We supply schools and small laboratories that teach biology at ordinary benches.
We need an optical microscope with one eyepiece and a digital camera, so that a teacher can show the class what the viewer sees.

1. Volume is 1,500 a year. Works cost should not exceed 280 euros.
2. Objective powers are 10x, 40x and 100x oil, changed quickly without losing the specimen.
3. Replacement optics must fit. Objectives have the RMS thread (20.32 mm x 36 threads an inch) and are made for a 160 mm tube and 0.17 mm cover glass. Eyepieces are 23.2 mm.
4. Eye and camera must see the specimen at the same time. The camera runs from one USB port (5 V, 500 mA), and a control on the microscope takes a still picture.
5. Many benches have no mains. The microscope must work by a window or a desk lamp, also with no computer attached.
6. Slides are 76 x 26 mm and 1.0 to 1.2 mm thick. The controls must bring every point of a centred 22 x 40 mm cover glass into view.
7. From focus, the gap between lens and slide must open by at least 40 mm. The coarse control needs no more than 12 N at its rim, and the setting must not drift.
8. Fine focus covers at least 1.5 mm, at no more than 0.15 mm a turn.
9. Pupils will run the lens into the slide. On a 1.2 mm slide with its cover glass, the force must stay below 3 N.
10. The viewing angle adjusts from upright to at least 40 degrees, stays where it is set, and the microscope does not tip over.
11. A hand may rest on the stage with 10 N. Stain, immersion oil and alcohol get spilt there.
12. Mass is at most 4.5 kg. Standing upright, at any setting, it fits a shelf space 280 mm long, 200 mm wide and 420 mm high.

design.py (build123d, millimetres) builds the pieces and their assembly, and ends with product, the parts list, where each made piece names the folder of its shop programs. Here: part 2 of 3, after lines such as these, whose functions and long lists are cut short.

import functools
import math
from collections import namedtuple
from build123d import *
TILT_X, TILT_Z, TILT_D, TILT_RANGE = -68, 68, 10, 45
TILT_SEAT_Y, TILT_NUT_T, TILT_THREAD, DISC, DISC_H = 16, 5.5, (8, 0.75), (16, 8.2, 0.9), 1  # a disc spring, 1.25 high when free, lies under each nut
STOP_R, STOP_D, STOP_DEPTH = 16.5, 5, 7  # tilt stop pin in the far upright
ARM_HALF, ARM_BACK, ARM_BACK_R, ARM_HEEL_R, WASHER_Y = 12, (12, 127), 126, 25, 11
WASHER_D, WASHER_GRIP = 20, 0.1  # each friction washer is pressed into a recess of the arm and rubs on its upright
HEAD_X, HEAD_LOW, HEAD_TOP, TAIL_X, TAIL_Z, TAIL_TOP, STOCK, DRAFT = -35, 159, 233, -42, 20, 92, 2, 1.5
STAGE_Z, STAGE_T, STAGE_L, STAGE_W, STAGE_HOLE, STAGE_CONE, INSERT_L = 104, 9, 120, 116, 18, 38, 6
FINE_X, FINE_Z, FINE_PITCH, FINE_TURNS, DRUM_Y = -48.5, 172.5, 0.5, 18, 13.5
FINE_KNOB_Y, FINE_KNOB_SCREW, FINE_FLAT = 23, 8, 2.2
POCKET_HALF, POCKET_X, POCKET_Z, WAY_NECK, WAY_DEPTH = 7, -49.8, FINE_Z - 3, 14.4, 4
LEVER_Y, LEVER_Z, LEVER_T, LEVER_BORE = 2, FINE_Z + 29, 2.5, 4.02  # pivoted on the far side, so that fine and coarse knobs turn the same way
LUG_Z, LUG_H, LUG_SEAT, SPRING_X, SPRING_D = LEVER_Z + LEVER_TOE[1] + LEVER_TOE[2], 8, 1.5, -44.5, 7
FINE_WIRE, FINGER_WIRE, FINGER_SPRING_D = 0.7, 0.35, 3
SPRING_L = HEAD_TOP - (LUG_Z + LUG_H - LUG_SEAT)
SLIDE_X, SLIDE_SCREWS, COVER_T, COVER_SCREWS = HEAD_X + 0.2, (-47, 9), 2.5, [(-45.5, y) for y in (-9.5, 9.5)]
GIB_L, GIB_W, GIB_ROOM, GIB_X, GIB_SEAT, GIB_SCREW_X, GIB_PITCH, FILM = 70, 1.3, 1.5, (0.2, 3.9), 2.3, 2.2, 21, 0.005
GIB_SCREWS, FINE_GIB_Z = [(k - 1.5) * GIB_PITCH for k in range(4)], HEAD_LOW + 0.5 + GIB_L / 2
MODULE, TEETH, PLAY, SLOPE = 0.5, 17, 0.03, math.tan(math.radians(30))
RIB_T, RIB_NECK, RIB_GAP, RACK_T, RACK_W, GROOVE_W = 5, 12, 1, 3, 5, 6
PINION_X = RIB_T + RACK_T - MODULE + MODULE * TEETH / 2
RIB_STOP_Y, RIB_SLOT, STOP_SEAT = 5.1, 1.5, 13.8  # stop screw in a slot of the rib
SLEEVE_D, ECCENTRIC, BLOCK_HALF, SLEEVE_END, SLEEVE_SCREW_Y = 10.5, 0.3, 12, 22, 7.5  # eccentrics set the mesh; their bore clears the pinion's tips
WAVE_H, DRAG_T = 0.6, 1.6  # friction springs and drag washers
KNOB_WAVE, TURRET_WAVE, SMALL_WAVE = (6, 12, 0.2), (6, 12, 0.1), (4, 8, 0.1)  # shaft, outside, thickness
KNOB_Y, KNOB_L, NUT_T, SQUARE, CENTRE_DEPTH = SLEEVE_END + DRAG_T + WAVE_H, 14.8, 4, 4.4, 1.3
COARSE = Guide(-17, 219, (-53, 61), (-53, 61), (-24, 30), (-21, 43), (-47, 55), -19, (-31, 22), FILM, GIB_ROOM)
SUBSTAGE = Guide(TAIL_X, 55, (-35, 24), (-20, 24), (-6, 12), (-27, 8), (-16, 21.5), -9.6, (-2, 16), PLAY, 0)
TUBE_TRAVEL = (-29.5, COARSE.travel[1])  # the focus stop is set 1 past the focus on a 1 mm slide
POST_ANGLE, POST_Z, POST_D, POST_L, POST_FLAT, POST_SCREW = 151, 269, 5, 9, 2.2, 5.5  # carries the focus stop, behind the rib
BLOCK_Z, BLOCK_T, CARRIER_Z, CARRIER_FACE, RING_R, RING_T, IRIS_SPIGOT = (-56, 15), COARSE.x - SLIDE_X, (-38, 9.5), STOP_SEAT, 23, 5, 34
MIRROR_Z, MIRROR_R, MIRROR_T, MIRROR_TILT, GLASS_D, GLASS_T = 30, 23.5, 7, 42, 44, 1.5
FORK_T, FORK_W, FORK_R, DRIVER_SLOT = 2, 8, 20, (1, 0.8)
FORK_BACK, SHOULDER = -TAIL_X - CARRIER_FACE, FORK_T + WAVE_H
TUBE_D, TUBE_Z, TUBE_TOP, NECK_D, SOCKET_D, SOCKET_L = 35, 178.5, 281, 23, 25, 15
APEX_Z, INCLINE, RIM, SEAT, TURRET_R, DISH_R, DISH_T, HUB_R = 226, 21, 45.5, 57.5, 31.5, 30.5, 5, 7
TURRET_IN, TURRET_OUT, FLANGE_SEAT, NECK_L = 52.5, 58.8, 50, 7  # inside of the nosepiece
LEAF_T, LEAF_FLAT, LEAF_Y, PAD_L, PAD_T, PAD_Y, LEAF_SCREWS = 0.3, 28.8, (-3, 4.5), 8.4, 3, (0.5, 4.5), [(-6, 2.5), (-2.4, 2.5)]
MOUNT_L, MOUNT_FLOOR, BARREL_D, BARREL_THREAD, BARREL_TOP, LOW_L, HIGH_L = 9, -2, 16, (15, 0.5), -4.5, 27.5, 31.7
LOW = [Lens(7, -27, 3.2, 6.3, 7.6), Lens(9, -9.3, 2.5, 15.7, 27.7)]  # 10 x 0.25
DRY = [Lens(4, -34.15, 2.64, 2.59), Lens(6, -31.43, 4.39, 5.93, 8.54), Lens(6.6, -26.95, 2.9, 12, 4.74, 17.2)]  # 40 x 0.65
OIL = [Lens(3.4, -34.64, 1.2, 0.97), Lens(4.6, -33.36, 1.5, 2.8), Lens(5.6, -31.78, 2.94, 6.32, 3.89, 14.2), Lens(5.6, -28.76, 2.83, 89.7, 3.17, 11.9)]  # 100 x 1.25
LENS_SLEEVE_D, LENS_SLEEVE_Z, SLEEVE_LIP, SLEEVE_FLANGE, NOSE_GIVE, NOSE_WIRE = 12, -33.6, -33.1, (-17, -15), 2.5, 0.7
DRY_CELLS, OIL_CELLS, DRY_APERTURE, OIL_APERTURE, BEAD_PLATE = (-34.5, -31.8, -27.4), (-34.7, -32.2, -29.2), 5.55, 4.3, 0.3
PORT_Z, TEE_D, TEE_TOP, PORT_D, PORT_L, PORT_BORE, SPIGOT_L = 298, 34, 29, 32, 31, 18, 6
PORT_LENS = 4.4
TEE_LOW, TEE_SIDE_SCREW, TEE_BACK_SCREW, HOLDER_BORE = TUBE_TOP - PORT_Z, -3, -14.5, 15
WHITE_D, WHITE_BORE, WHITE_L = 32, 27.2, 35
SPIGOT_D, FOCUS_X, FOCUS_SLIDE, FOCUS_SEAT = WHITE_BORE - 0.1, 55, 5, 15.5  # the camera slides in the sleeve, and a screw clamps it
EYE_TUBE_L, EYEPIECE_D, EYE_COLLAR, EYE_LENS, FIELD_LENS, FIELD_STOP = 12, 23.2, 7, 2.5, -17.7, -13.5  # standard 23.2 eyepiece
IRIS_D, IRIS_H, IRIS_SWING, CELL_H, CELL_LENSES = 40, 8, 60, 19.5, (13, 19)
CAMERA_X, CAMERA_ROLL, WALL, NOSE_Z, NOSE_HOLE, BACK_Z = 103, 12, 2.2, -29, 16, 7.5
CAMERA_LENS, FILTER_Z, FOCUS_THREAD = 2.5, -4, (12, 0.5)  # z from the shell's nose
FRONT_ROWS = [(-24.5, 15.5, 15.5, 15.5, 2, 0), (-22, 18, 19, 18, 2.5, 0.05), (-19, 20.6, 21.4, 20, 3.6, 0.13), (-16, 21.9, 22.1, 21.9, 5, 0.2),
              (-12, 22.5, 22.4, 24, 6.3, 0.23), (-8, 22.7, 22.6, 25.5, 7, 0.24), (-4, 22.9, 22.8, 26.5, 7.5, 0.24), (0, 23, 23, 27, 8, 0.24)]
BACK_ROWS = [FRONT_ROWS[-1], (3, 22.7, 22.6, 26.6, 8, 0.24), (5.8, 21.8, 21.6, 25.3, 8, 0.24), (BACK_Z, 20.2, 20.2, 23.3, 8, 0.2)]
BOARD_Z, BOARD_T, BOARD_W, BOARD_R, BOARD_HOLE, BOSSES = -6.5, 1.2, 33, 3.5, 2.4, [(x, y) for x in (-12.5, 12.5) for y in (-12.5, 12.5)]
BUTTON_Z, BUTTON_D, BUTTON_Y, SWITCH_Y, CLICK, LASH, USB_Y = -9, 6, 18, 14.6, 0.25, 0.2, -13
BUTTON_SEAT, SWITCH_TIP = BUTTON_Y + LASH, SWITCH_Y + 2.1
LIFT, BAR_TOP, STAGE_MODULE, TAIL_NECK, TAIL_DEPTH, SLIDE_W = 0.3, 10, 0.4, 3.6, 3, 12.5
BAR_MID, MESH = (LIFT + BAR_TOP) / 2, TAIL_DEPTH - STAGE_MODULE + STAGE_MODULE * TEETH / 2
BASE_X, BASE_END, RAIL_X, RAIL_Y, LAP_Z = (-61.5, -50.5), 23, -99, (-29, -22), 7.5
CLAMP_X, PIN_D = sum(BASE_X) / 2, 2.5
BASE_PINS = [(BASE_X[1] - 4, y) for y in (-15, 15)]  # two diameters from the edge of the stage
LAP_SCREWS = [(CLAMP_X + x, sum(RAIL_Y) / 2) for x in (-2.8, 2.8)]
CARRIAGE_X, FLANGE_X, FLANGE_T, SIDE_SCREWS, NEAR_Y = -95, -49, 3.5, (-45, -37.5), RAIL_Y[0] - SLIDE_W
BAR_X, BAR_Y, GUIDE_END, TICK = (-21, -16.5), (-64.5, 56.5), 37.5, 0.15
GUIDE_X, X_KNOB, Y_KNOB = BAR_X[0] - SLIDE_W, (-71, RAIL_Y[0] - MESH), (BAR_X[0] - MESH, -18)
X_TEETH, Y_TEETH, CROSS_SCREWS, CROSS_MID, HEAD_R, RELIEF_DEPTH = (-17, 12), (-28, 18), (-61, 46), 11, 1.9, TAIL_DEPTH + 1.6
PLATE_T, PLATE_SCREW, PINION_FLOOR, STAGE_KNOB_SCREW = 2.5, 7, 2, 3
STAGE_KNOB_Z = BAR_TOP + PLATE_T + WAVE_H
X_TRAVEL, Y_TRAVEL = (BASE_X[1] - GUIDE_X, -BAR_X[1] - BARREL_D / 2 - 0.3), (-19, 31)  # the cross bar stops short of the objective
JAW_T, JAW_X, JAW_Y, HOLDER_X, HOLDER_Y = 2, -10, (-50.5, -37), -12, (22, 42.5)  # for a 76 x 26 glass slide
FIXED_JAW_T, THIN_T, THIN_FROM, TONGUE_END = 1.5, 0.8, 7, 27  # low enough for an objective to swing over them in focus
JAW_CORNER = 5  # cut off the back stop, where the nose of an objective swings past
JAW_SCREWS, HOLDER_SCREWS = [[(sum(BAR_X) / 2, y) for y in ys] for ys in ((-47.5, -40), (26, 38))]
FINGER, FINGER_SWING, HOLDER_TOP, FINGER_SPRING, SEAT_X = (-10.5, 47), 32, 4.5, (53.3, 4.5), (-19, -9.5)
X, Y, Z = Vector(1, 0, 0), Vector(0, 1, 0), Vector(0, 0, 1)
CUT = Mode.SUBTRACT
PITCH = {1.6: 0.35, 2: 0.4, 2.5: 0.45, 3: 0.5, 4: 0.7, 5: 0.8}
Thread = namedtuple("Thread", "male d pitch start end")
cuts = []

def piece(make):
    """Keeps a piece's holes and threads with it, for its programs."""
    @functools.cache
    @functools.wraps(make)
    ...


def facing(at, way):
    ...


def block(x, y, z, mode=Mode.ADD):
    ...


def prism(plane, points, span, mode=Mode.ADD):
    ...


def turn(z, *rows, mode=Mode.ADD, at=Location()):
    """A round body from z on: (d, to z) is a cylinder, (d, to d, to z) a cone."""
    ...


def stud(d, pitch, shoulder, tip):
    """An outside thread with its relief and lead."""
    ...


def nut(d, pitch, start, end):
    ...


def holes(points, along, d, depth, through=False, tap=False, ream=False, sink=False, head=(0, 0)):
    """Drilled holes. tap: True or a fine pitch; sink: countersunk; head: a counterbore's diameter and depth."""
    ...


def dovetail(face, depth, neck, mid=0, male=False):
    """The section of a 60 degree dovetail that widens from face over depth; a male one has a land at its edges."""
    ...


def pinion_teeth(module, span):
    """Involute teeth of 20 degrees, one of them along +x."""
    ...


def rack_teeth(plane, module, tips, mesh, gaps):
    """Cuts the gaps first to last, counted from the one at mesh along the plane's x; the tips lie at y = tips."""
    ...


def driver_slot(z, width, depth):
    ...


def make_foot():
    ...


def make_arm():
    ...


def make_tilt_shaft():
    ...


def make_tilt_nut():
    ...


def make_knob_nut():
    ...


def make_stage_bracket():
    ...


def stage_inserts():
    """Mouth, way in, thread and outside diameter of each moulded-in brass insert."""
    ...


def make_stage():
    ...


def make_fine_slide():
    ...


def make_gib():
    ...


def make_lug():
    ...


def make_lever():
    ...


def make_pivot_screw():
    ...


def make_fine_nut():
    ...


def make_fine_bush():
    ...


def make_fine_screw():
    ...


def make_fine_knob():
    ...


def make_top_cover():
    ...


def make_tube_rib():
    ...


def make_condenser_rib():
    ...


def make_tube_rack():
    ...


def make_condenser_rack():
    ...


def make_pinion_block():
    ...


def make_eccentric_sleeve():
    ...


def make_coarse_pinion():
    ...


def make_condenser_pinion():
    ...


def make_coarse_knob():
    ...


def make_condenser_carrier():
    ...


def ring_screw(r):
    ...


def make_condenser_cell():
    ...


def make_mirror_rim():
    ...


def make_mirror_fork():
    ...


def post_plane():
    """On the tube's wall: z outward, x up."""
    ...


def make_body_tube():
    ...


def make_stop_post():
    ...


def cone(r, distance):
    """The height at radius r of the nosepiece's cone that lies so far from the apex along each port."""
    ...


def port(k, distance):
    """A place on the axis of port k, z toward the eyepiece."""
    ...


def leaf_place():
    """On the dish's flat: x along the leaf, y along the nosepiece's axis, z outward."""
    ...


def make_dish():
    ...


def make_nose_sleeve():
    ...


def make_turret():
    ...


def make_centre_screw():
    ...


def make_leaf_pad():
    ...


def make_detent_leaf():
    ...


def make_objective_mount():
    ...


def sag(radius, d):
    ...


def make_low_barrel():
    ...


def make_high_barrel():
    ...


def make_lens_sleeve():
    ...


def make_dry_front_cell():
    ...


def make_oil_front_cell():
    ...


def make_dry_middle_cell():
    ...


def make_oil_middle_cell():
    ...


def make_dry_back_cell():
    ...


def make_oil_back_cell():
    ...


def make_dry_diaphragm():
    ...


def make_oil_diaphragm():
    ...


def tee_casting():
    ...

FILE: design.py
@piece
def make_tee_housing():
    with BuildPart() as tee:
        add(tee_casting())
        block((-20, PORT_L), (-20, 20), (TEE_LOW, TEE_TOP), Mode.INTERSECT)
        turn(PORT_L, (SPIGOT_D, PORT_L + SPIGOT_L), at=Rot(Y=90))
        holes([Z * TEE_TOP], -Z, SOCKET_D, TEE_TOP - TEE_LOW, through=True, ream=True)
        holes([Z * TEE_TOP], -Z, 27, 9.5, tap=1, head=(28.4, 1))
        holes([X * (PORT_L + SPIGOT_L)], -X, PORT_BORE, PORT_L + SPIGOT_L - 7, through=True, head=(20.1, PORT_LENS))
        holes([(0, -TEE_D / 2, TEE_SIDE_SCREW)], Y, 2.2, 4.6, through=True, head=(4.2, 1))
        holes([(-TEE_D / 2, 0, TEE_BACK_SCREW)], X, 2.2, 4.6, through=True)
    return tee.part


def holder_blank():
    low = TEE_LOW - SOCKET_L + 0.5
    with BuildPart() as holder:
        turn(low, (SOCKET_D - 1, SOCKET_D - PLAY, low + 0.5), (SOCKET_D - PLAY, 12))
        turn(low, (20.1, low + 3), (HOLDER_BORE, 12), mode=CUT)
    return holder.part


@piece
def make_splitter_holder():
    with BuildPart() as holder:
        add(holder_blank())
        split(bisect_by=Plane((0, 0, 0), z_dir=(-1, 0, 1)), keep=Keep.BOTTOM)
        holes([X * SOCKET_D / 2], -X, 13, 10, through=True)
        holes([(0, -SOCKET_D / 2, TEE_SIDE_SCREW)], Y, 2, 5.2, through=True, tap=True)
        holes([(-SOCKET_D / 2, 0, TEE_BACK_SCREW)], X, 2, 5.2, through=True, tap=True)
    return holder.part


@piece
def make_eyepiece_tube():
    with BuildPart() as tube:
        turn(-1, (28, 0), (25, EYE_TUBE_L))
        stud(27, 1, -1, -7.5)
        turn(-7.5, (EYEPIECE_D + 0.02, EYE_TUBE_L), mode=CUT)
    return tube.part


@piece
def make_eyepiece_barrel():
    with BuildPart() as barrel:
        turn(-25, (22.4, EYEPIECE_D - PLAY, -24.6), (EYEPIECE_D - PLAY, 0), (26.3, EYE_COLLAR))
        turn(-25, (20.1, FIELD_LENS), (18.5, FIELD_STOP - 1), (14, FIELD_STOP), (20.5, EYE_COLLAR), mode=CUT)
        nut(21, 0.5, EYE_COLLAR - 5.5, EYE_COLLAR)
    return barrel.part


@piece
def make_eyepiece_cap():
    with BuildPart() as cap:
        turn(0, (29.4, 30, 0.3), (30, 3.1), (30, 29.2, 3.5))
        stud(21, 0.5, 0, -4)
        turn(-4, (12.1, EYE_LENS), (8, 3.5), mode=CUT)
    return cap.part


# ---- Camera

@piece
def make_white_sleeve():
    with BuildPart() as sleeve:
        turn(0, (WHITE_D, WHITE_L))
        Hole(WHITE_BORE / 2)
        for floor, width in ((FOCUS_SEAT, 6.4), (WHITE_BORE / 2 - 1, 3.4)):  # seat and slot of the clamp screw
            with BuildSketch(Plane.YZ.offset(floor)):
                with Locations((0, FOCUS_X - PORT_L)):
                    SlotCenterToCenter(FOCUS_SLIDE, width, rotation=90)
            extrude(amount=5, mode=CUT)
    return sleeve.part


@piece
def make_lens_barrel():
    with BuildPart() as barrel:
        turn(-26, (SPIGOT_D - 1, SPIGOT_D, -25.5), (SPIGOT_D, -6.5), (SPIGOT_D, 23.5, 0), (NOSE_HOLE - 0.1, 7))
        turn(-26, (20, -2), mode=CUT)
        nut(*FOCUS_THREAD, -2, 7)
        holes([(SPIGOT_D / 2, 0, FOCUS_X - CAMERA_X - NOSE_Z)], -X, 3, 3.8, through=True, tap=True)
    return barrel.part


@piece
def make_camera_cell():
    low, top = FILTER_Z - 1.5, CAMERA_LENS + 4
    with BuildPart() as cell:  # screwed in with a pin key until the lens is focused on the sensor
        turn(low, (13.5, low + 2))
        stud(*FOCUS_THREAD, low + 2, top)
        turn(low, (8.1, FILTER_Z), (5.4, CAMERA_LENS), (6.1, top), mode=CUT)
        holes([(x, 0, low) for x in (-5.4, 5.4)], Z, 1.2, 1.2)
    return cell.part


def shell_section(z, half, top, low, fullness, arch, inset=0):
    """A rounded square: half its width, its reach up and down, 2 (a circle) to 8 for how full it is, and how far its top is arched."""
    points = []
    for k in range(40):
        c, s = math.cos(k * math.pi / 20), math.sin(k * math.pi / 20)
        power = fullness if s > 0 else min(fullness, 4.5)
        u, v = (w / (abs(c) ** power + abs(s) ** power) ** (1 / power) for w in (c, s))
        points.append((u * (half - inset), v * ((top - inset) * (1 - arch * u * u) if s > 0 else low - inset), z))
    return Wire([Edge.make_spline(points, periodic=True, parameters=list(range(41)))])


def shell_body(rows, inset=0):
    return Solid.make_loft([shell_section(*row, inset) for row in rows])


def seam(inset, z):
    return Face(shell_section(z, *FRONT_ROWS[-1][1:], inset))


@functools.cache
def front_outside():
    with BuildPart() as body:
        add(shell_body(FRONT_ROWS))
        turn(NOSE_Z, (24.5, 30.6, FRONT_ROWS[0][0]))
    return body.part


@functools.cache
def front_room():
    with BuildPart() as room:
        add(shell_body([(z * 0.93, *rest) for z, *rest in FRONT_ROWS], WALL))
        extrude(seam(WALL / 2, 0), 1.3, dir=-Z)
        turn(NOSE_Z, (NOSE_HOLE, NOSE_Z + WALL), (NOSE_HOLE + 4.5, 25.5, -22.5))
        prism(Plane.YZ, [(BUTTON_SEAT - 0.06, -26), (BUTTON_SEAT + 0.2, -1.5), (24, -1.5), (24, -26)], (-4.5, 4.5), CUT)
        for x, y in BOSSES:
            turn(-26, (5.4, 4.8, BOARD_Z), mode=CUT, at=Pos(x, y))
            turn(BOARD_Z - 7.8, (1.7, 1.85, BOARD_Z), at=Pos(x, y))
    return room.part


@functools.cache
def front_marks():
    """The side panels, the button's panel and hole, and the grip grooves."""
    def panel(plane, half, boss):
        with BuildPart() as marks:
            with BuildSketch(plane):
                with Locations((0, -1.8)):
                    Ellipse(half, 15.2)
                    Ellipse(half - 0.9, 14.3, mode=CUT)
                    Rectangle(30, 20, align=(Align.CENTER, Align.MIN), mode=CUT)
                if boss:
                    with Locations((0, BUTTON_Z - 0.8)):
                        Ellipse(6.9, 5.3)
                        Ellipse(6, 4.4, mode=CUT)
            extrude(amount=4)
            if not boss:
                turn(BUTTON_SEAT - 0.3, (BUTTON_D + 0.2, BUTTON_D + 0.3, 25), at=facing(Z * BUTTON_Z, Y))
        return marks.part
    _, half, top, *_ = FRONT_ROWS[-1]
    side, crown = panel(Plane.YZ.offset(half - 1.4), 11.5, True), panel(Plane((0, top - 1.5, 0), x_dir=-X, z_dir=Y), 8, False)
    grips = [Pos(s * x, 0, z - 3) * Box(0.9, 20, 6) for s in (1, -1) for x, z in ((16.4, -22.7), (18.2, -20.9), (20, -18.8))]
    return [side, Rot(Z=180) * side, crown, *grips]


@piece
def make_front_shell():
    outside, inside = front_outside(), [front_room(), *front_marks()]
    with BuildPart() as shell:
        add(outside)
        add(inside, mode=CUT)
    return shell.part


@functools.cache
def back_outside():
    with BuildPart() as body:
        add(shell_body(BACK_ROWS))
        with BuildSketch(Plane.XY.offset(BACK_Z - 0.5)):
            with Locations((0, USB_Y)):
                RectangleRounded(17.4, 13.4, 4.5)
        extrude(amount=5.5, taper=4)
        fillet(body.edges().group_by(Axis.Z)[-1], 1)
    return body.part


@functools.cache
def back_inside():
    """The room, the lip and pillars that stand in it, and the holes from behind."""
    room = shell_body([(z, *row[1:]) for z, row in zip((-1.3, 2.5, BACK_Z - WALL), BACK_ROWS)], WALL)
    board = BOARD_Z + BOARD_T
    with BuildPart() as standing:
        extrude(seam(WALL / 2 + 0.1, 0), 1.2, dir=-Z)
        add(room, mode=CUT)
        for x, y in BOSSES:
            turn(board, (6.8, 7.2, BACK_Z - WALL + 0.5), at=Pos(x, y))
    with BuildPart() as openings:
        for x, y in BOSSES:
            turn(board, (2.4, board + 1.5), (4.5, 4.9, BACK_Z + 0.5), at=Pos(x, y))
        with BuildSketch(Plane.XY.offset(BACK_Z - WALL)):
            with Locations((0, USB_Y)):
                RectangleRounded(12, 9.5, 2)  # clears a USB micro-B plug
        extrude(amount=8, taper=-1)
    return room, standing.part, openings.part


@piece
def make_back_shell():
    outside, (room, standing, openings) = back_outside(), back_inside()
    with BuildPart() as shell:
        add(outside)
        add(room, mode=CUT)
        add(standing)
        add(openings, mode=CUT)
    return shell.part


@piece
def make_button():
    with BuildPart() as button:
        turn(SWITCH_TIP - BUTTON_Y, (4.6, 4.8, -1), (7.8, 8, 0), (BUTTON_D, BUTTON_D - 0.1, 5.2), (BUTTON_D - 0.1, 3.5, 5.9))
    return button.part


@piece
def make_camera_board():
    with BuildPart() as board:  # OV7725 sensor and CY7C68013A USB controller
        with BuildSketch():
            RectangleRounded(BOARD_W, BOARD_W, BOARD_R)
            with Locations(BOSSES):
                Circle(BOARD_HOLE / 2, mode=CUT)
        extrude(amount=BOARD_T)
    return board.part


# ---- Mechanical stage

BAR_Z = (LIFT, BAR_TOP)
Scale = namedtuple("Scale", "start along into step count long")  # it starts on an edge of the top; every fifth tick is long
CROSS_SCALE, CROSS_VERNIER = Scale((BAR_X[0], -36), Y, X, 1, 76, 2.6), Scale((BAR_X[0] - PLAY, 0), Y, -X, 0.9, 11, 2.6)
CARRIAGE_SCALE, CARRIAGE_VERNIER = Scale((-69, RAIL_Y[0] - PLAY), X, -Y, 1, 36, 2.2), Scale((-60, RAIL_Y[0]), X, Y, 0.9, 11, 1)
SHORT_TICK = 0.6


def engrave(scale):
    ticks = []
    for k in range(scale.count):
        at = Vector(*scale.start, BAR_TOP) + scale.along * scale.step * k
        vee = Face(Wire.make_polygon([at - scale.along * TICK, at - Z * TICK, at + scale.along * TICK]))
        ticks.append(Solid.extrude(vee, scale.into * (scale.long * (SHORT_TICK if k % 5 else 1) + 0.1)))
    add(ticks, mode=CUT)

@piece
def make_base_strip():
    with BuildPart() as strip:
        block(BASE_X, (RAIL_Y[0], BASE_END), (0, BAR_TOP))
        block(BASE_X, RAIL_Y, (0, LAP_Z), CUT)
        holes([(CLAMP_X, 0, 0)], Z, 3.6, BAR_TOP, through=True)
        holes([(*at, 0) for at in BASE_PINS], Z, PIN_D - 0.02, 6.8, ream=True)
        holes([(x, y, BAR_TOP) for x, y in LAP_SCREWS], -Z, 2.2, BAR_TOP - LAP_Z, through=True, sink=True)
        engrave(CARRIAGE_VERNIER)
    return strip.part


@piece
def make_rail():
    with BuildPart() as rail:  # its rack is cut in the dovetail itself
        block((RAIL_X, BASE_X[1]), RAIL_Y, (0, BAR_TOP))
        prism(Plane.YZ, dovetail(RAIL_Y[0], -TAIL_DEPTH, TAIL_NECK, BAR_MID, male=True), (RAIL_X, BASE_X[1]))
        block(BASE_X, (NEAR_Y, RAIL_Y[1]), (LAP_Z, BAR_TOP), CUT)
        rack_teeth(Plane((0, 0, 0), x_dir=X, z_dir=-Z), STAGE_MODULE, TAIL_DEPTH - RAIL_Y[0], X_KNOB[0], X_TEETH)
        holes([(x, y, LAP_Z) for x, y in LAP_SCREWS], -Z, 2, LAP_Z, through=True, tap=True)
    return rail.part


def pinion_seat(at, way):
    holes([(*at, BAR_TOP)], -Z, 3, BAR_TOP - LIFT, through=True, ream=True, head=(8, BAR_TOP - PINION_FLOOR))
    holes([Vector(*at, BAR_TOP) + way * s for s in (-PLATE_SCREW, PLATE_SCREW)], -Z, 2, BAR_TOP - LIFT, through=True, tap=True)


@piece
def make_carriage():
    step = NEAR_Y + FLANGE_T
    with BuildPart() as carriage:
        prism(Plane.XY, [(CARRIAGE_X, NEAR_Y), (FLANGE_X, NEAR_Y), (FLANGE_X, step), (GUIDE_X - 1.5, step), (GUIDE_X, step + 1.5),
                         (GUIDE_X, RAIL_Y[0] - PLAY), (CARRIAGE_X, RAIL_Y[0] - PLAY)], BAR_Z)
        prism(Plane.YZ, dovetail(RAIL_Y[0], -TAIL_DEPTH - PLAY, TAIL_NECK + 2 * PLAY, BAR_MID), (CARRIAGE_X, GUIDE_X), CUT)
        pinion_seat(X_KNOB, X)
        holes([(x, step, BAR_MID) for x in SIDE_SCREWS], Y, 3, 6, through=True, tap=True)
        engrave(CARRIAGE_SCALE)
    return carriage.part


def guide_reliefs():
    """Room for the heads of the rack's end screws, whose ends stop the cross bar."""
    near, far = CROSS_SCREWS[0] + HEAD_R + Y_TRAVEL[1], CROSS_SCREWS[1] - HEAD_R + Y_TRAVEL[0]
    with BuildSketch() as reliefs:
        with Locations((near, BAR_MID + 3.5)):
            RectangleRounded(20, 14, 2.2, align=(Align.MAX, Align.MAX))
        with Locations((far, BAR_MID)):
            SlotOverall(20, 4.4, align=(Align.MIN, Align.CENTER))
    return reliefs.sketch


@piece
def make_cross_guide():
    step, face = NEAR_Y + FLANGE_T, BAR_X[0] - PLAY
    with BuildPart() as guide:
        prism(Plane.XY, [(FLANGE_X + 0.2, NEAR_Y), (face, NEAR_Y), (face, GUIDE_END), (GUIDE_X, GUIDE_END), (GUIDE_X, step), (FLANGE_X + 0.2, step)], BAR_Z)
        fillet(guide.edges().filter_by(Axis.Z).sort_by_distance((GUIDE_X, step, BAR_MID))[0], 2.2)
        prism(Plane.ZX, [p[::-1] for p in dovetail(BAR_X[0], -TAIL_DEPTH - PLAY, TAIL_NECK + 2 * PLAY, BAR_MID)], (NEAR_Y, GUIDE_END), CUT)
        extrude(Plane.YZ.offset(BAR_X[0]) * guide_reliefs(), -RELIEF_DEPTH, mode=CUT)
        pinion_seat(Y_KNOB, Y)
        holes([(x, NEAR_Y, BAR_MID) for x in SIDE_SCREWS], Y, 3.4, FLANGE_T, through=True, head=(6, 1.8))
        engrave(CROSS_VERNIER)
    return guide.part


@piece
def make_cross_bar():
    with BuildPart() as bar:
        block(BAR_X, BAR_Y, BAR_Z)
        for span, thick, screws in ((JAW_Y, FIXED_JAW_T, JAW_SCREWS), (HOLDER_Y, JAW_T, HOLDER_SCREWS)):
            block(BAR_X, span, (LIFT, LIFT + thick), CUT)
            holes([(x, y, LIFT + thick) for x, y in screws], Z, 1.6, 6 - thick, tap=True)
        engrave(CROSS_SCALE)
        holes([(BAR_X[0], y, BAR_MID) for y in (*CROSS_SCREWS, CROSS_MID)], X, 2, BAR_X[1] - BAR_X[0], through=True, tap=True)
        holes([(BAR_X[1], *FINGER_SPRING)], -X, 3.3, BAR_X[1] - SEAT_X[0])
    return bar.part


@piece
def make_cross_rack():
    back = BAR_X[0] - TAIL_DEPTH
    with BuildPart() as bar:
        prism(Plane.ZX, [p[::-1] for p in dovetail(BAR_X[0], -TAIL_DEPTH, TAIL_NECK, BAR_MID, male=True)], (BAR_Y[0], CROSS_SCREWS[1] + 3.5))
        rack_teeth(Plane((0, 0, 0), x_dir=Y, z_dir=Z), STAGE_MODULE, -back, Y_KNOB[1], Y_TEETH)
        holes([(back, y, BAR_MID) for y in CROSS_SCREWS], X, 2.2, TAIL_DEPTH, through=True)
        holes([(back, CROSS_MID, BAR_MID)], X, 2.2, TAIL_DEPTH, through=True, sink=True)
    return bar.part


def stage_pinion_blank():
    with BuildPart() as shaft:
        turn(LIFT + 0.2, (3 - PLAY, PINION_FLOOR + 0.1), (STAGE_MODULE * (TEETH + 2), BAR_TOP), (4 - PLAY, STAGE_KNOB_Z + 7))
    return shaft.part


@piece
def make_stage_pinion():
    with BuildPart() as shaft:
        add(stage_pinion_blank())
        block((-5, 5), (-5, 5), (PINION_FLOOR + 0.1, BAR_TOP), CUT)
        pinion_teeth(STAGE_MODULE, (PINION_FLOOR + 0.1, BAR_TOP))
    return shaft.part


@piece
def make_bearing_plate():
    with BuildPart() as plate:
        with BuildSketch():
            RectangleRounded(19, 11, 1)
        extrude(amount=PLATE_T)
        holes([Z * PLATE_T], -Z, 4, PLATE_T, through=True, ream=True)
        holes([(x, 0, PLATE_T) for x in (-PLATE_SCREW, PLATE_SCREW)], -Z, 2.2, PLATE_T, through=True)
    return plate.part


@piece
def make_stage_knob():
    with BuildPart() as knob:  # its rim is knurled
        turn(0, (8.5, 6.2), (17.7, 18.5, 6.6), (18.5, 10.5), (18.5, 17.7, 10.9))
        turn(0, (4, 7.5), mode=CUT)
        holes([(4.25, 0, STAGE_KNOB_SCREW)], -X, 2, 2.7, through=True, tap=True)
    return knob.part


@piece
def make_thumb_screw():
    with BuildPart() as screw:  # its head is knurled
        turn(-7, (3, 0), (5, 3), (7.7, 8.5, 3.4), (8.5, 8.1), (8.5, 7.7, 8.5))
        stud(3, PITCH[3], -7, -BAR_TOP - 5)
    return screw.part


@piece
def make_fixed_jaw():
    near, far = JAW_Y
    with BuildPart() as jaw:
        land, clear = near + 6, near + 5.4  # the slide's end lies on two lands, one of them by the back stop
        prism(Plane.XY, [(BAR_X[0], near + 0.1), (5, near + 0.1), (15, near + 3.5), (15, land), (4, land), (3.5, clear),
                         (JAW_X + 4.5, clear), (JAW_X + 4, land), (JAW_X + 2, land), (JAW_X + 1.5, clear), (JAW_X, clear),
                         (JAW_X, far - JAW_CORNER), (JAW_X - JAW_CORNER, far - 0.1), (BAR_X[0], far - 0.1)], (0, FIXED_JAW_T))
        holes([(x, y, 0) for x, y in JAW_SCREWS], Z, 1.8, FIXED_JAW_T, through=True, sink=True)
    return jaw.part


@piece
def make_finger_holder():
    x, y = FINGER
    with BuildPart() as holder:
        near, far, face = HOLDER_Y[0] + 0.1, HOLDER_Y[1] - 0.1, BAR_X[1] + 0.1
        block((BAR_X[0], face), (near, far), (LIFT, LIFT + JAW_T))
        block((face, JAW_X), (near, TONGUE_END), (LIFT, LIFT + THIN_T))
        block((face, HOLDER_X), (TONGUE_END, far), (LIFT, LIFT + JAW_T))
        block((face, HOLDER_X), (y - 10, far), (LIFT, HOLDER_TOP))
        with BuildSketch(Plane.XY.offset(HOLDER_TOP)):
            Polygon((face, y - 10), (HOLDER_X, y - 10), (x + 4, y - 5), (x + 4, y), (face, y), align=None)
            with Locations(FINGER):
                Circle(4)
        extrude(amount=LIFT + JAW_T + 0.1 - HOLDER_TOP)
        holes([(x, y, LIFT + JAW_T + 0.1)], Z, 4, HOLDER_TOP - LIFT - JAW_T - 0.1, through=True, ream=True)
        holes([(x, y, LIFT) for x, y in HOLDER_SCREWS], Z, 1.8, JAW_T, through=True, sink=True)
    return holder.part


@piece
def make_finger():
    heel = HOLDER_X - FINGER[0]
    with BuildPart() as finger:
        with BuildSketch():
            with BuildLine():
                ThreePointArc((3, 2.6), (19, -9.5), (25.1, -32.5))
                ThreePointArc((25.1, -32.5), (23.6, -34.1), (21.9, -32.8))
                ThreePointArc((21.9, -32.8), (16, -14), (3.5, -5))
                Polyline((3.5, -5), (2, -7), (heel, -7), (heel, 0), (0, 3), (0, 13), (3, 13), (3, 2.6))
            make_face()
            Circle(3.3)
        extrude(amount=JAW_T)
        block((THIN_FROM, 30), (-40, 5), (THIN_T, JAW_T), CUT)
        block((0, 3), (4.2, 13), (0, 7))
        holes([Z * JAW_T], -Z, 3, JAW_T, through=True, ream=True)
        holes([(0, FINGER_SPRING[0] - FINGER[1], FINGER_SPRING[1] - LIFT)], X, 3.3, SEAT_X[1] - FINGER[0])
    return finger.part


@piece
def make_finger_post():
    with BuildPart() as post:
        turn(0, (2.7, 3.05, 0.3), (3.05, JAW_T), (4 - PLAY, HOLDER_TOP - LIFT), (6, 9.5), (6, 5, 10))
    return post.part


# ---- Springs and bought parts

def ring(bore, outside, high):
    with BuildPart() as part:
        turn(0, (outside, high))
        Hole(bore / 2)
    return part.part


def make_fine_spring():
    return ring(SPRING_D - 2 * FINE_WIRE, SPRING_D, SPRING_L)


def make_finger_spring():
    return ring(FINGER_SPRING_D - 2 * FINGER_WIRE, FINGER_SPRING_D, SEAT_X[1] - SEAT_X[0])


def make_nose_spring():
    return ring(LENS_SLEEVE_D - 2 * NOSE_WIRE, LENS_SLEEVE_D, MOUNT_FLOOR - SLEEVE_FLANGE[1])


def make_disc_spring(outside, bore, thick):
    with BuildPart() as disc:
        turn(0, (outside, thick), (outside, bore, DISC_H))
        turn(0, (outside, bore, DISC_H - thick), (bore, DISC_H), mode=CUT)
    return disc.part


def make_lock_nut():
    with BuildPart() as hexagon:
        with BuildSketch():
            RegularPolygon(2.75, 6, major_radius=False)
            Circle(1.5, mode=CUT)
        extrude(amount=2.4)
    return hexagon.part


@piece
def make_screw(standard, d, length):
    """The origin lies under the head, or on top of a countersunk or set screw."""
    head, high = {"ISO4762": {2: (3.8, 2), 4: (7, 4), 5: (8.5, 5)}, "ISO10642": {3: (6.7, 1.86)}, "ISO2009": {1.6: (3.6, 1), 2: (4.4, 1.2)},
                  "ISO1207": {1.6: (3, 1.1), 2: (3.8, 1.3), 3: (5.5, 2)}, "ISO1580": {4: (8, 2.4)}, "TAPPING": {2.2: (4.2, 1.8)},
                  "ISO4026": {d: (d, 0)}}[standard][d]
    sunk = standard in ("ISO10642", "ISO2009")
    with BuildPart() as screw:
        top = [(d, -high), (d, head, 0)] if sunk else [(d, 0), (head, 0.75 * high), (head, 0.85 * head, high)] if high else [(d, 0)]
        turn(-length, (0.78 * d, d, 0.11 * d - length), *top)
        if standard in ("ISO2009", "ISO1207", "ISO1580"):
            driver_slot(0 if sunk else high, 0.27 * d, 0.45 * high)
        else:
            with BuildSketch(Plane.XY.offset(0 if sunk else high)):
                RegularPolygon(0.25 * head, 6, major_radius=False)
            extrude(amount=-0.5 * d, mode=CUT)
        cuts.append(Thread(True, d, PITCH.get(d), Z * -high * sunk, Z * -length))
    return screw.part


def make_wave_washer(shaft, outside, thick):
    """Three waves, at the working height."""
    wave = (WAVE_H - thick) / 2
    rim = lambda d: Edge.make_spline([(X * d / 2).rotate(Axis.Z, a) + Z * wave * (1 + math.cos(math.radians(3 * a))) for a in range(0, 360, 15)], periodic=True)
    with BuildPart() as washer:
        extrude(Face.make_surface_from_curves(rim(shaft + 0.2), rim(outside)), thick, dir=Z)
    return washer.part


def make_dowel(d, length):
    with BuildPart() as pin:
        turn(0, (0.8 * d, d, 0.1 * d), (d, length - 0.1 * d), (d, 0.8 * d, length))
    return pin.part


def make_lens(d, edge, rise, under=0):
    """Glass whose rim stands on z = 0; its faces bulge by rise and under, or are hollow below 0."""
    with BuildPart() as lens:
        with BuildSketch(Plane.XZ):
            with BuildLine():
                TangentArc((0, edge + rise), (d / 2, edge), tangent=(1, 0))
                Line((d / 2, edge), (d / 2, 0))
                if under:
                    TangentArc((0, -under), (d / 2, 0), tangent=(1, 0))
                else:
                    Line((0, 0), (d / 2, 0))
                Line((0, -under), (0, edge + rise))
            make_face()
        revolve(axis=Axis.Z)
    return lens.part


def seated(lens):
    if lens is OIL[0]:  # a bead of glass on a plate
        with BuildPart() as bead:
            turn(lens.z, (lens.d, lens.z + BEAD_PLATE))
            with Locations(Z * (lens.z + lens.thick - lens.radius)):
                Sphere(lens.radius, arc_size1=0, align=(Align.CENTER, Align.CENTER, Align.MIN))
        return bead.part
    rise, under = sag(lens.radius, lens.d), sag(lens.front, lens.d)
    return Pos(Z=lens.z + under) * make_lens(lens.d, lens.thick - rise - under, rise, under)


@piece
def make_iris_housing():
    with BuildPart() as housing:
        turn(-RING_T, (IRIS_SPIGOT - 0.05, 0), (IRIS_D, IRIS_H))
        turn(-RING_T, (25, 1), (37, 3), (28, IRIS_H), mode=CUT)
        nut(32, 0.75, IRIS_H - 4.5, IRIS_H)
        prism(Plane.XY, [(1.5, 0), (1.5, 30), *[Vector(-1.5, y).rotate(Axis.Z, IRIS_SWING) for y in (30, 0)]], (1, 3), CUT)
    return housing.part


def make_iris_ring():
    with BuildPart() as iris:
        turn(1.05, (36.9, 2.95))
        block((-1.5, 1.5), (0, 31), (1.05, 2.95))
        Hole(8)
    return iris.part


def make_switch_body():
    with BuildPart() as body:
        block((-1.75, 1.75), (-1.45, 1.45), (0, -1.35))
        block((-0.9, 0.9), (0.7 - CLICK, 1.45), (-0.15, -1.2), CUT)
    return body.part


def make_switch_plunger():
    with BuildPart() as plunger:
        block((-0.85, 0.85), (0.7, SWITCH_TIP - SWITCH_Y), (-0.2, -1.15))
    return plunger.part


def across(at, side):
    """z points out to that side, x down."""
    return Pos(*at) * Rot(X=-90 * side) * Rot(Z=90 * side)


def seats(place, part, d):
    """Where a screw sits in each hole of that size."""
    return [place * facing(b.at + b.along * (b.head[1] + 0.1 * bool(b.sink)), -b.along) for b in part.bores if b.d == d and not b.pitch]


def copies(*names):
    """("Screw", 1, 2) names two copies, "Foot" the only one."""
    return [f"{n}-{k}" for n, *numbers in ((name, 1) if isinstance(name, str) else name for name in names) for k in numbers]


def put(way, travel, *names):
    return {"put": copies(*names), "from": way, "travel": travel}


def group(name, way, travel, first, *steps):
    flat = [s for step in steps for s in (step if isinstance(step, list) else [step])]
    return [{"group": name, "steps": [{"put": copies(first)}, *flat]}, {"put": ["@" + name], "from": way, "travel": travel}]


def made(make, material, finish, **more):
    threads = [{"male": t.male, "d": t.d, "pitch": t.pitch, "from": t.start, "to": t.end} for t in getattr(make(), "threads", [])]
    return {"folder": make.__name__[5:], "material": material, "finish": finish, "threads": threads, **more}


def screw(standard, d, length):
    if standard in ("ISO4762", "ISO10642", "ISO4026"):
        return {"bought": f"{standard} M{d}x{length}"}
    part = make_screw(standard, d, length)
    return {"bought": f"{standard} M{d}x{length} slotted screw", "material": "stainless steel 304", "finish": "stainless steel", "grams": round(part.volume * 0.008, 2),
            "threads": [{"male": True, "d": d, "pitch": t.pitch, "from": t.start, "to": t.end} for t in part.threads]}


def wave_spring(shaft, outside, thick, newtons):
    return {"bought": f"wave spring washer {shaft} x {outside} x {thick}, for {shaft} mm shaft, {newtons} N", "material": "spring steel",
            "finish": "bright steel", "grams": round((outside ** 2 - shaft ** 2) * thick * 0.006, 2), "flexible": True}


def glass(name, grams, finish="clear glass"):
    return {"bought": name, "material": "glass", "finish": finish, "grams": grams}


def ground(lens):
    form = f"biconvex, R {lens.front} and {lens.radius}" if lens.front else f"plano-convex, R {lens.radius}"
    kind = f"doublet of SF5 0.8 thick and BK7, cemented at R {lens.cement}" if lens.cement else "BK7" + f", cemented on a plate {BEAD_PLATE} thick" * (lens is OIL[0])
    return glass(f"lens {lens.d} mm, ground to order: {form}, {lens.thick} thick, {kind}", round(seated(lens).volume * 0.003, 3))


if __name__ == "__main__":
    SIDES, FLIP = (-1, 1), Rot(X=180)
    coarse, substage = Pos(COARSE.x, 0, COARSE.z) * Rot(Z=180), Pos(SUBSTAGE.x, 0, SUBSTAGE.z)
    stage, bracket, slide = Pos(Z=STAGE_Z), Pos(Z=STAGE_Z - STAGE_T), Pos(SLIDE_X, 0, COARSE.z)
    nose, tee = Pos(Z=APEX_Z) * Rot(Y=-INCLINE) * Pos(Z=-RIM), Pos(Z=PORT_Z)
    side_port = Plane((0, 0, PORT_Z), x_dir=Y, z_dir=X).location
    camera, camera_nose = side_port * Pos(Z=CAMERA_X) * Rot(Z=CAMERA_ROLL), side_port * Pos(Z=CAMERA_X + NOSE_Z)
    tilt_at, fine_at, lever_at = (TILT_X, 0, TILT_Z), (FINE_X, 0, FINE_Z), (POCKET_X, LEVER_Y, LEVER_Z)
    coarse_at, substage_at = (COARSE.x - PINION_X, 0, COARSE.z), (SUBSTAGE.x + PINION_X, 0, SUBSTAGE.z)
    drives = [across(coarse_at, -1), across(coarse_at, 1), across(substage_at, 1)]
    mirror_at, iris_z, eye_z = (0, 0, MIRROR_Z), SUBSTAGE.z + RING_T, PORT_Z + TEE_TOP + EYE_TUBE_L
    pivots = [facing((-FORK_BACK, 0, MIRROR_Z), X), *[across(mirror_at, s) * Pos(Z=MIRROR_R) for s in SIDES]]
    ports = [nose * port(k, SEAT) for k in range(3)]

    gibs = [Pos(HEAD_X, WAY_NECK / 2 - GIB_ROOM + FILM, FINE_GIB_Z), Pos(COARSE.x - RIB_GAP, RIB_NECK / 2 + FILM, COARSE.z + sum(BLOCK_Z) / 2)]
    focus_stop = Pos(post_plane().from_local_coords(Z * POST_SCREW))
    knobs, plates = [stage * Pos(*at) for at in (X_KNOB, Y_KNOB)], [Pos(Z=BAR_TOP), Pos(Z=BAR_TOP) * Rot(Z=90)]
    switch, jaw = camera * Pos(0, SWITCH_Y, BOARD_Z), stage * Pos(Z=LIFT)
    spring_ends = [(x, FINGER_SPRING[0], STAGE_Z + FINGER_SPRING[1]) for x in SEAT_X]
    small_wave, knob_wave, field_lens = make_wave_washer(*SMALL_WAVE), make_wave_washer(*KNOB_WAVE), make_lens(20, 1.6, 2.6)

    assembly = Compound(children=[
        Location() * make_foot(),  # Foot-1
        Location() * make_arm(),  # Arm-1
        across(tilt_at, 1) * make_tilt_shaft(),  # Tilt shaft-1
        *[across(tilt_at, s) * Pos(Z=WASHER_Y) * ring(10.5, WASHER_D, 2) for s in SIDES],  # Friction washer
        *[across(tilt_at, s) * Pos(Z=TILT_SEAT_Y) * make_disc_spring(*DISC) for s in SIDES],  # Tilt spring
        *[across(tilt_at, s) * Pos(Z=TILT_SEAT_Y + DISC_H) * make_tilt_nut() for s in SIDES],  # Tilt nut
        facing((TILT_X, ARM_HALF - STOP_DEPTH + 1, TILT_Z - STOP_R), Y) * make_dowel(STOP_D, 16),  # Tilt stop pin-1
        bracket * make_stage_bracket(),  # Stage bracket-1
        *[p * make_screw("ISO4762", 5, 20) for p in seats(bracket, make_stage_bracket(), 5.5)],  # Bracket screw
        stage * make_stage(),  # Stage-1
        *[stage * facing(at, -way) * ring(*sizes, -INSERT_L) for at, way, *sizes in stage_inserts()[:4]],  # Stage insert
        stage * Pos(CLAMP_X, 0) * ring(*stage_inserts()[4][2:], -INSERT_L),  # Clamp insert-1
        *[p * make_screw("ISO4762", 4, 12) for p in seats(bracket, make_stage_bracket(), 4.5)],  # Stage screw

        Plane(lever_at, x_dir=-Y, z_dir=-X).location * Pos(Z=-LEVER_T - 0.05) * make_lever(),  # Lever-1
        *[p * make_pivot_screw() for p in [facing(lever_at, X), *pivots]],  # Pivot screw
        across(fine_at, -1) * make_fine_screw(),  # Fine screw-1
        across(fine_at, 1) * Pos(Z=DRUM_Y) * make_fine_nut(),  # Fine nut-1
        across(fine_at, -1) * Pos(Z=DRUM_Y) * make_fine_bush(),  # Fine bush-1
        *[across(fine_at, s) * Pos(Z=FINE_KNOB_Y) * make_fine_knob() for s in SIDES],  # Fine knob
        *[across(fine_at, s) * facing((FINE_FLAT + 6, 0, FINE_KNOB_Y + FINE_KNOB_SCREW), X) * make_screw("ISO4026", 3, 6) for s in SIDES],  # Fine knob screw
        slide * make_fine_slide(),  # Fine slide-1
        *[p * make_gib() for p in gibs],  # Gib
        *[p * facing((-GIB_SCREW_X, GIB_SEAT + 4, z), Y) * make_screw("ISO4026", 2, 4) for p in gibs for z in GIB_SCREWS],  # Gib screw
        Pos(SPRING_X, 0, LUG_Z) * make_lug(),  # Lug-1
        *[p * make_screw("ISO10642", 3, 10) for p in seats(slide, make_fine_slide(), 3.4)],  # Slide screw
        Pos(SPRING_X, 0, HEAD_TOP - SPRING_L) * make_fine_spring(),  # Fine spring-1
        Pos(SPRING_X, 0, HEAD_TOP) * make_top_cover(),  # Top cover-1
        *[Pos(x, y, HEAD_TOP + COVER_T - 0.1) * make_screw("ISO2009", 2, 6) for x, y in COVER_SCREWS],  # Cover screw

        coarse * make_pinion_block(),  # Pinion block-1
        Pos(*coarse_at) * Rot(X=-90) * make_coarse_pinion(),  # Coarse pinion-1
        Pos(*substage_at) * Rot(X=-90) * Rot(Z=180) * make_condenser_pinion(),  # Condenser pinion-1
        *[p * Pos(X=-ECCENTRIC) * make_eccentric_sleeve() for p in drives],  # Eccentric sleeve
        *[p * facing((-ECCENTRIC - (SLEEVE_D - PLAY) / 2 - 8, 0, SLEEVE_SCREW_Y), -X) * make_screw("ISO4026", 3, 8) for p in drives[:2]],  # Sleeve screw
        drives[2] * facing((-ECCENTRIC - (SLEEVE_D - PLAY) / 2 - 4, 0, SLEEVE_SCREW_Y), -X) * make_screw("ISO4026", 3, 4),  # Carrier sleeve screw-1
        *[p * Pos(Z=SLEEVE_END) * ring(6.4, 12, DRAG_T) for p in drives],  # Drag washer
        *[p * Pos(Z=KNOB_Y - WAVE_H) * knob_wave for p in drives],  # Knob wave washer
        *[p * Pos(Z=KNOB_Y) * make_coarse_knob() for p in drives],  # Coarse knob
        *[p * Pos(Z=KNOB_Y + KNOB_L - NUT_T) * Rot(Z=80) * make_knob_nut() for p in drives],  # Knob nut
        coarse * make_tube_rib(),  # Tube rib-1
        coarse * make_tube_rack(),  # Tube rack-1
        substage * make_condenser_rib(),  # Condenser rib-1
        substage * make_condenser_rack(),  # Condenser rack-1
        *[p * make_screw("ISO10642", 3, 10) for p in seats(coarse, make_tube_rib(), 3.4) + seats(substage, make_condenser_rib(), 3.4)],  # Rib screw
        *[p * make_screw("ISO2009", 2, 6) for p in seats(coarse, make_tube_rack(), 2.2) + seats(substage, make_condenser_rack(), 2.2)],  # Rack screw
        coarse * facing((STOP_SEAT, RIB_STOP_Y, COARSE.stop), X) * make_screw("ISO4762", 2, 10),  # Tube stop screw-1
        substage * facing((STOP_SEAT, RIB_STOP_Y, SUBSTAGE.stop), X) * make_screw("ISO4762", 2, 10),  # Condenser stop screw-1

        substage * make_condenser_carrier(),  # Condenser carrier-1
        across(substage_at, -1) * Pos(Z=BLOCK_HALF + PLAY) * make_screw("ISO1580", 4, 5),  # Pinion end screw-1
        Pos(Z=iris_z) * Rot(Z=-IRIS_SWING) * make_iris_housing(),  # Iris housing-1
        Pos(Z=iris_z) * Rot(Z=-IRIS_SWING) * make_iris_ring(),  # Iris ring-1
        substage * facing(ring_screw((IRIS_SPIGOT - 0.05) / 2 + 6), ring_screw(1) - ring_screw(0)) * make_screw("ISO4026", 2.5, 6),  # Iris screw-1
        Pos(Z=iris_z + IRIS_H) * make_condenser_cell(),  # Condenser cell-1
        Pos(Z=iris_z + IRIS_H + CELL_LENSES[0]) * FLIP * make_lens(20, 1.6, 4.7),  # Condenser lens-1
        Pos(Z=iris_z + IRIS_H + CELL_LENSES[1]) * FLIP * make_lens(12, 1.5, 2.8),  # Condenser top lens-1
        Pos(*mirror_at) * make_mirror_fork(),  # Mirror fork-1
        *[p * Pos(Z=FORK_T) * small_wave for p in pivots],  # Mirror wave washer
        Pos(*mirror_at) * Rot(Y=MIRROR_TILT) * make_mirror_rim(),  # Mirror rim-1
        Pos(*mirror_at) * Rot(Y=MIRROR_TILT) * Pos(Z=MIRROR_T / 2 - 1.3) * Cylinder(GLASS_D / 2, GLASS_T, align=(Align.CENTER, Align.CENTER, Align.MIN)),  # Flat mirror-1
        Pos(*mirror_at) * Rot(Y=MIRROR_TILT + 180) * Pos(Z=MIRROR_T / 2 - 1.3) * make_lens(GLASS_D, 2.4, -1.4),  # Concave mirror-1

        Pos(Z=TUBE_Z) * make_body_tube(),  # Body tube-1
        post_plane().location * make_stop_post(),  # Stop post-1
        focus_stop * Pos(Z=COARSE.z + BLOCK_Z[1] - TUBE_TRAVEL[0] + 12 - POST_Z) * make_screw("ISO4026", 3, 12),  # Focus stop screw-1
        focus_stop * Pos(Z=POST_FLAT) * make_lock_nut(),  # Focus stop nut-1
        nose * make_dish(),  # Dish-1
        Pos(Z=APEX_Z - FLANGE_SEAT) * make_nose_sleeve(),  # Nose sleeve-1
        nose * make_turret(),  # Turret-1
        nose * Pos(Z=cone(HUB_R, TURRET_OUT) - WAVE_H) * make_wave_washer(*TURRET_WAVE),  # Turret wave washer-1
        nose * Pos(Z=cone(HUB_R, TURRET_IN) + PLAY) * FLIP * make_centre_screw(),  # Centre screw-1
        nose * leaf_place() * make_leaf_pad(),  # Leaf pad-1
        nose * leaf_place() * Pos(Z=PAD_T) * make_detent_leaf(),  # Detent leaf-1
        *[nose * leaf_place() * Pos(*at, PAD_T + LEAF_T) * make_screw("ISO1207", 1.6, 6) for at in LEAF_SCREWS],  # Leaf screw
        *[p * make_objective_mount() for p in ports],  # Objective mount
        ports[0] * make_low_barrel(),  # Low power barrel-1
        ports[0] * seated(LOW[0]),  # Low front doublet-1
        ports[0] * seated(LOW[1]),  # Low back doublet-1
        ports[1] * make_high_barrel(),  # High power barrel-1
        *[p * make_lens_sleeve() for p in ports[1:]],  # Lens sleeve
        *[p * Pos(Z=SLEEVE_FLANGE[1]) * make_nose_spring() for p in ports[1:]],  # Nose spring
        ports[1] * make_dry_front_cell(),  # Dry front cell-1
        ports[1] * make_dry_middle_cell(),  # Dry middle cell-1
        ports[1] * make_dry_back_cell(),  # Dry back cell-1
        ports[1] * make_dry_diaphragm(),  # Dry diaphragm-1
        ports[1] * seated(DRY[0]),  # Dry front lens-1
        ports[1] * seated(DRY[1]),  # Dry middle doublet-1
        ports[1] * seated(DRY[2]),  # Dry back doublet-1
        ports[2] * make_high_barrel(),  # Oil barrel-1
        ports[2] * make_oil_front_cell(),  # Oil front cell-1
        ports[2] * make_oil_middle_cell(),  # Oil middle cell-1
        ports[2] * make_oil_back_cell(),  # Oil back cell-1
        ports[2] * make_oil_diaphragm(),  # Oil diaphragm-1
        ports[2] * seated(OIL[0]),  # Oil front lens-1
        ports[2] * seated(OIL[1]),  # Oil second lens-1
        ports[2] * seated(OIL[2]),  # Oil middle doublet-1
        ports[2] * seated(OIL[3]),  # Oil back doublet-1

        tee * make_splitter_holder(),  # Splitter holder-1
        tee * Rot(Y=-45) * Pos(Z=0.5) * Box(23, 17, 1),  # Splitter-1
        tee * Pos(Z=TEE_LOW - SOCKET_L + 3.5) * FLIP * make_lens(20, 2.5, -0.28),  # Correcting lens-1
        facing((0, (SOCKET_D - PLAY) / 2 + 5, TUBE_TOP - SOCKET_L / 2), Y) * make_screw("ISO4026", 3, 5),  # Socket screw-1
        tee * make_tee_housing(),  # Tee housing-1
        *[p * make_screw("ISO1207", 2, 8) for p in seats(tee, make_tee_housing(), 2.2)],  # Tee screw
        tee * Pos(Z=TEE_TOP) * make_eyepiece_tube(),  # Eyepiece tube-1
        Pos(Z=eye_z) * make_eyepiece_barrel(),  # Eyepiece barrel-1
        Pos(Z=eye_z + EYE_COLLAR) * make_eyepiece_cap(),  # Eyepiece cap-1
        Pos(Z=eye_z + FIELD_LENS) * FLIP * field_lens,  # Field lens-1
        Pos(Z=eye_z + EYE_COLLAR + EYE_LENS) * FLIP * make_lens(12, 1.5, 1.9),  # Eye lens-1

        facing((PORT_L + SPIGOT_L - PORT_LENS, 0, PORT_Z), X) * field_lens,  # Port lens-1
        side_port * Pos(Z=PORT_L) * make_white_sleeve(),  # White sleeve-1
        facing((FOCUS_X, FOCUS_SEAT, PORT_Z), Y) * make_screw("ISO1207", 3, 6),  # Camera clamp screw-1
        camera_nose * make_lens_barrel(),  # Lens barrel-1
        camera_nose * make_camera_cell(),  # Camera cell-1
        camera_nose * Pos(Z=FILTER_Z - 0.5) * Cylinder(4, 1),  # Infra-red filter-1
        camera_nose * Pos(Z=CAMERA_LENS) * make_lens(6, 2.8, 0.9),  # Camera lens-1
        camera * make_front_shell(),  # Front shell-1
        camera * make_back_shell(),  # Back shell-1
        camera * Pos(Z=BOARD_Z) * make_camera_board(),  # Camera board-1
        camera * facing((0, BUTTON_Y, BUTTON_Z), Y) * make_button(),  # Button-1
        switch * make_switch_body(),  # Switch-1
        switch * make_switch_plunger(),  # Switch plunger-1
        *[camera * Pos(x, y, BOARD_Z + BOARD_T + 1.5) * make_screw("TAPPING", 2.2, 9.5) for x, y in BOSSES],  # Shell screw

        stage * make_base_strip(),  # Base strip-1
        *[stage * Pos(*at, -4) * make_dowel(PIN_D, 10) for at in BASE_PINS],  # Base pin
        stage * Pos(CLAMP_X, 0, BAR_TOP) * make_thumb_screw(),  # Thumb screw-1
        stage * make_rail(),  # Rail-1
        *[p * make_screw("ISO2009", 2, 6) for p in seats(stage, make_base_strip(), 2.2)],  # Lap screw
        stage * make_carriage(),  # Carriage-1
        knobs[0] * Pos(PLATE_SCREW, 0, LIFT) * FLIP * make_screw("ISO4762", 2, 4),  # Carriage stop screw-1
        stage * make_cross_guide(),  # Cross guide-1
        *[p * Rot(Z=35) * make_screw("ISO1207", 3, 6) for p in seats(stage, make_cross_guide(), 3.4)],  # Guide screw
        *[p * Rot(Z=turned) * make_stage_pinion() for p, turned in zip(knobs, (90, 0))],  # Stage pinion
        *[p * q * make_bearing_plate() for p, q in zip(knobs, plates)],  # Bearing plate
        *[s * make_screw("ISO1207", 2, 6) for p, q in zip(knobs, plates) for s in seats(p * q, make_bearing_plate(), 2.2)],  # Plate screw
        *[p * Pos(Z=STAGE_KNOB_Z - WAVE_H) * small_wave for p in knobs],  # Stage wave washer
        *[p * Pos(Z=STAGE_KNOB_Z) * Rot(Z=90) * make_stage_knob() for p in knobs],  # Stage knob
        *[p * facing((0, (4 - PLAY) / 2 + 2, STAGE_KNOB_Z + STAGE_KNOB_SCREW), Y) * make_screw("ISO4026", 2, 2) for p in knobs],  # Stage knob screw
        stage * make_cross_bar(),  # Cross bar-1
        stage * make_cross_rack(),  # Cross rack-1
        *[p * make_screw("ISO1207", 2, 6) for p in seats(stage, make_cross_rack(), 2.2)[:2]],  # Cross stop screw
        seats(stage, make_cross_rack(), 2.2)[2] * make_screw("ISO2009", 2, 6),  # Cross rack screw-1
        jaw * make_fixed_jaw(),  # Fixed jaw-1
        stage * make_finger_holder(),  # Finger holder-1
        *[p * make_screw("ISO2009", 1.6, 5) for p in seats(jaw, make_fixed_jaw(), 1.8) + seats(stage, make_finger_holder(), 1.8)],  # Jaw screw
        jaw * Pos(*FINGER) * make_finger(),  # Finger-1
        jaw * Pos(*FINGER) * make_finger_post(),  # Finger post-1
        facing(spring_ends[0], X) * make_finger_spring(),  # Finger spring-1
    ])

    GREY, BRASS, ALUMINIUM, STAINLESS, SATIN = "#aab3b4 paint", "brass C360", "aluminium 6061-T6", "stainless steel 303", "nickel"
    nose_axis, leaf_out, port_axes = Z.rotate(Axis.Y, -INCLINE), Plane(nose * leaf_place()).z_dir, [Plane(p).z_dir for p in ports]

    mirror_face, camera_up, ring_out = Z.rotate(Axis.Y, MIRROR_TILT), Plane(camera).y_dir, ring_screw(1) - ring_screw(0)
    fine_swing, coarse_ratio, stage_ratio = 180 * FINE_TURNS, math.radians(MODULE * TEETH / 2), math.radians(STAGE_MODULE * TEETH / 2)
    iris = {"bought": "iris diaphragm 40 mm, 12 leaves, opening 1 to 24 mm", "material": "brass"}
    tact = {"bought": "side tactile switch 3.5 x 2.9 x 1.35, surface mount, 1.6 N", "material": "PA6", "finish": "black plastic", "grams": 0.02}

    lens_holders = {"Low power barrel": {"Low front doublet": LOW[0], "Low back doublet": LOW[1]},
                    "Dry front cell": {"Dry front lens": DRY[0]}, "Dry middle cell": {"Dry middle doublet": DRY[1]}, "Dry back cell": {"Dry back doublet": DRY[2]},
                    "Oil front cell": {"Oil front lens": OIL[0], "Oil second lens": OIL[1]},
                    "Oil middle cell": {"Oil middle doublet": OIL[2]}, "Oil back cell": {"Oil back doublet": OIL[3]}}
    lenses = {name: lens for held in lens_holders.values() for name, lens in held.items()}
    noses = {"Dry": 1, "Oil": 2}  # and their ports

    def joint(name, kind, on, moves, at, axis, span=None, **more):
        return {"name": name, "type": kind, "on": on, "moves": moves, "at": at, "axis": axis, **({"range": span} if span else {}), **more}
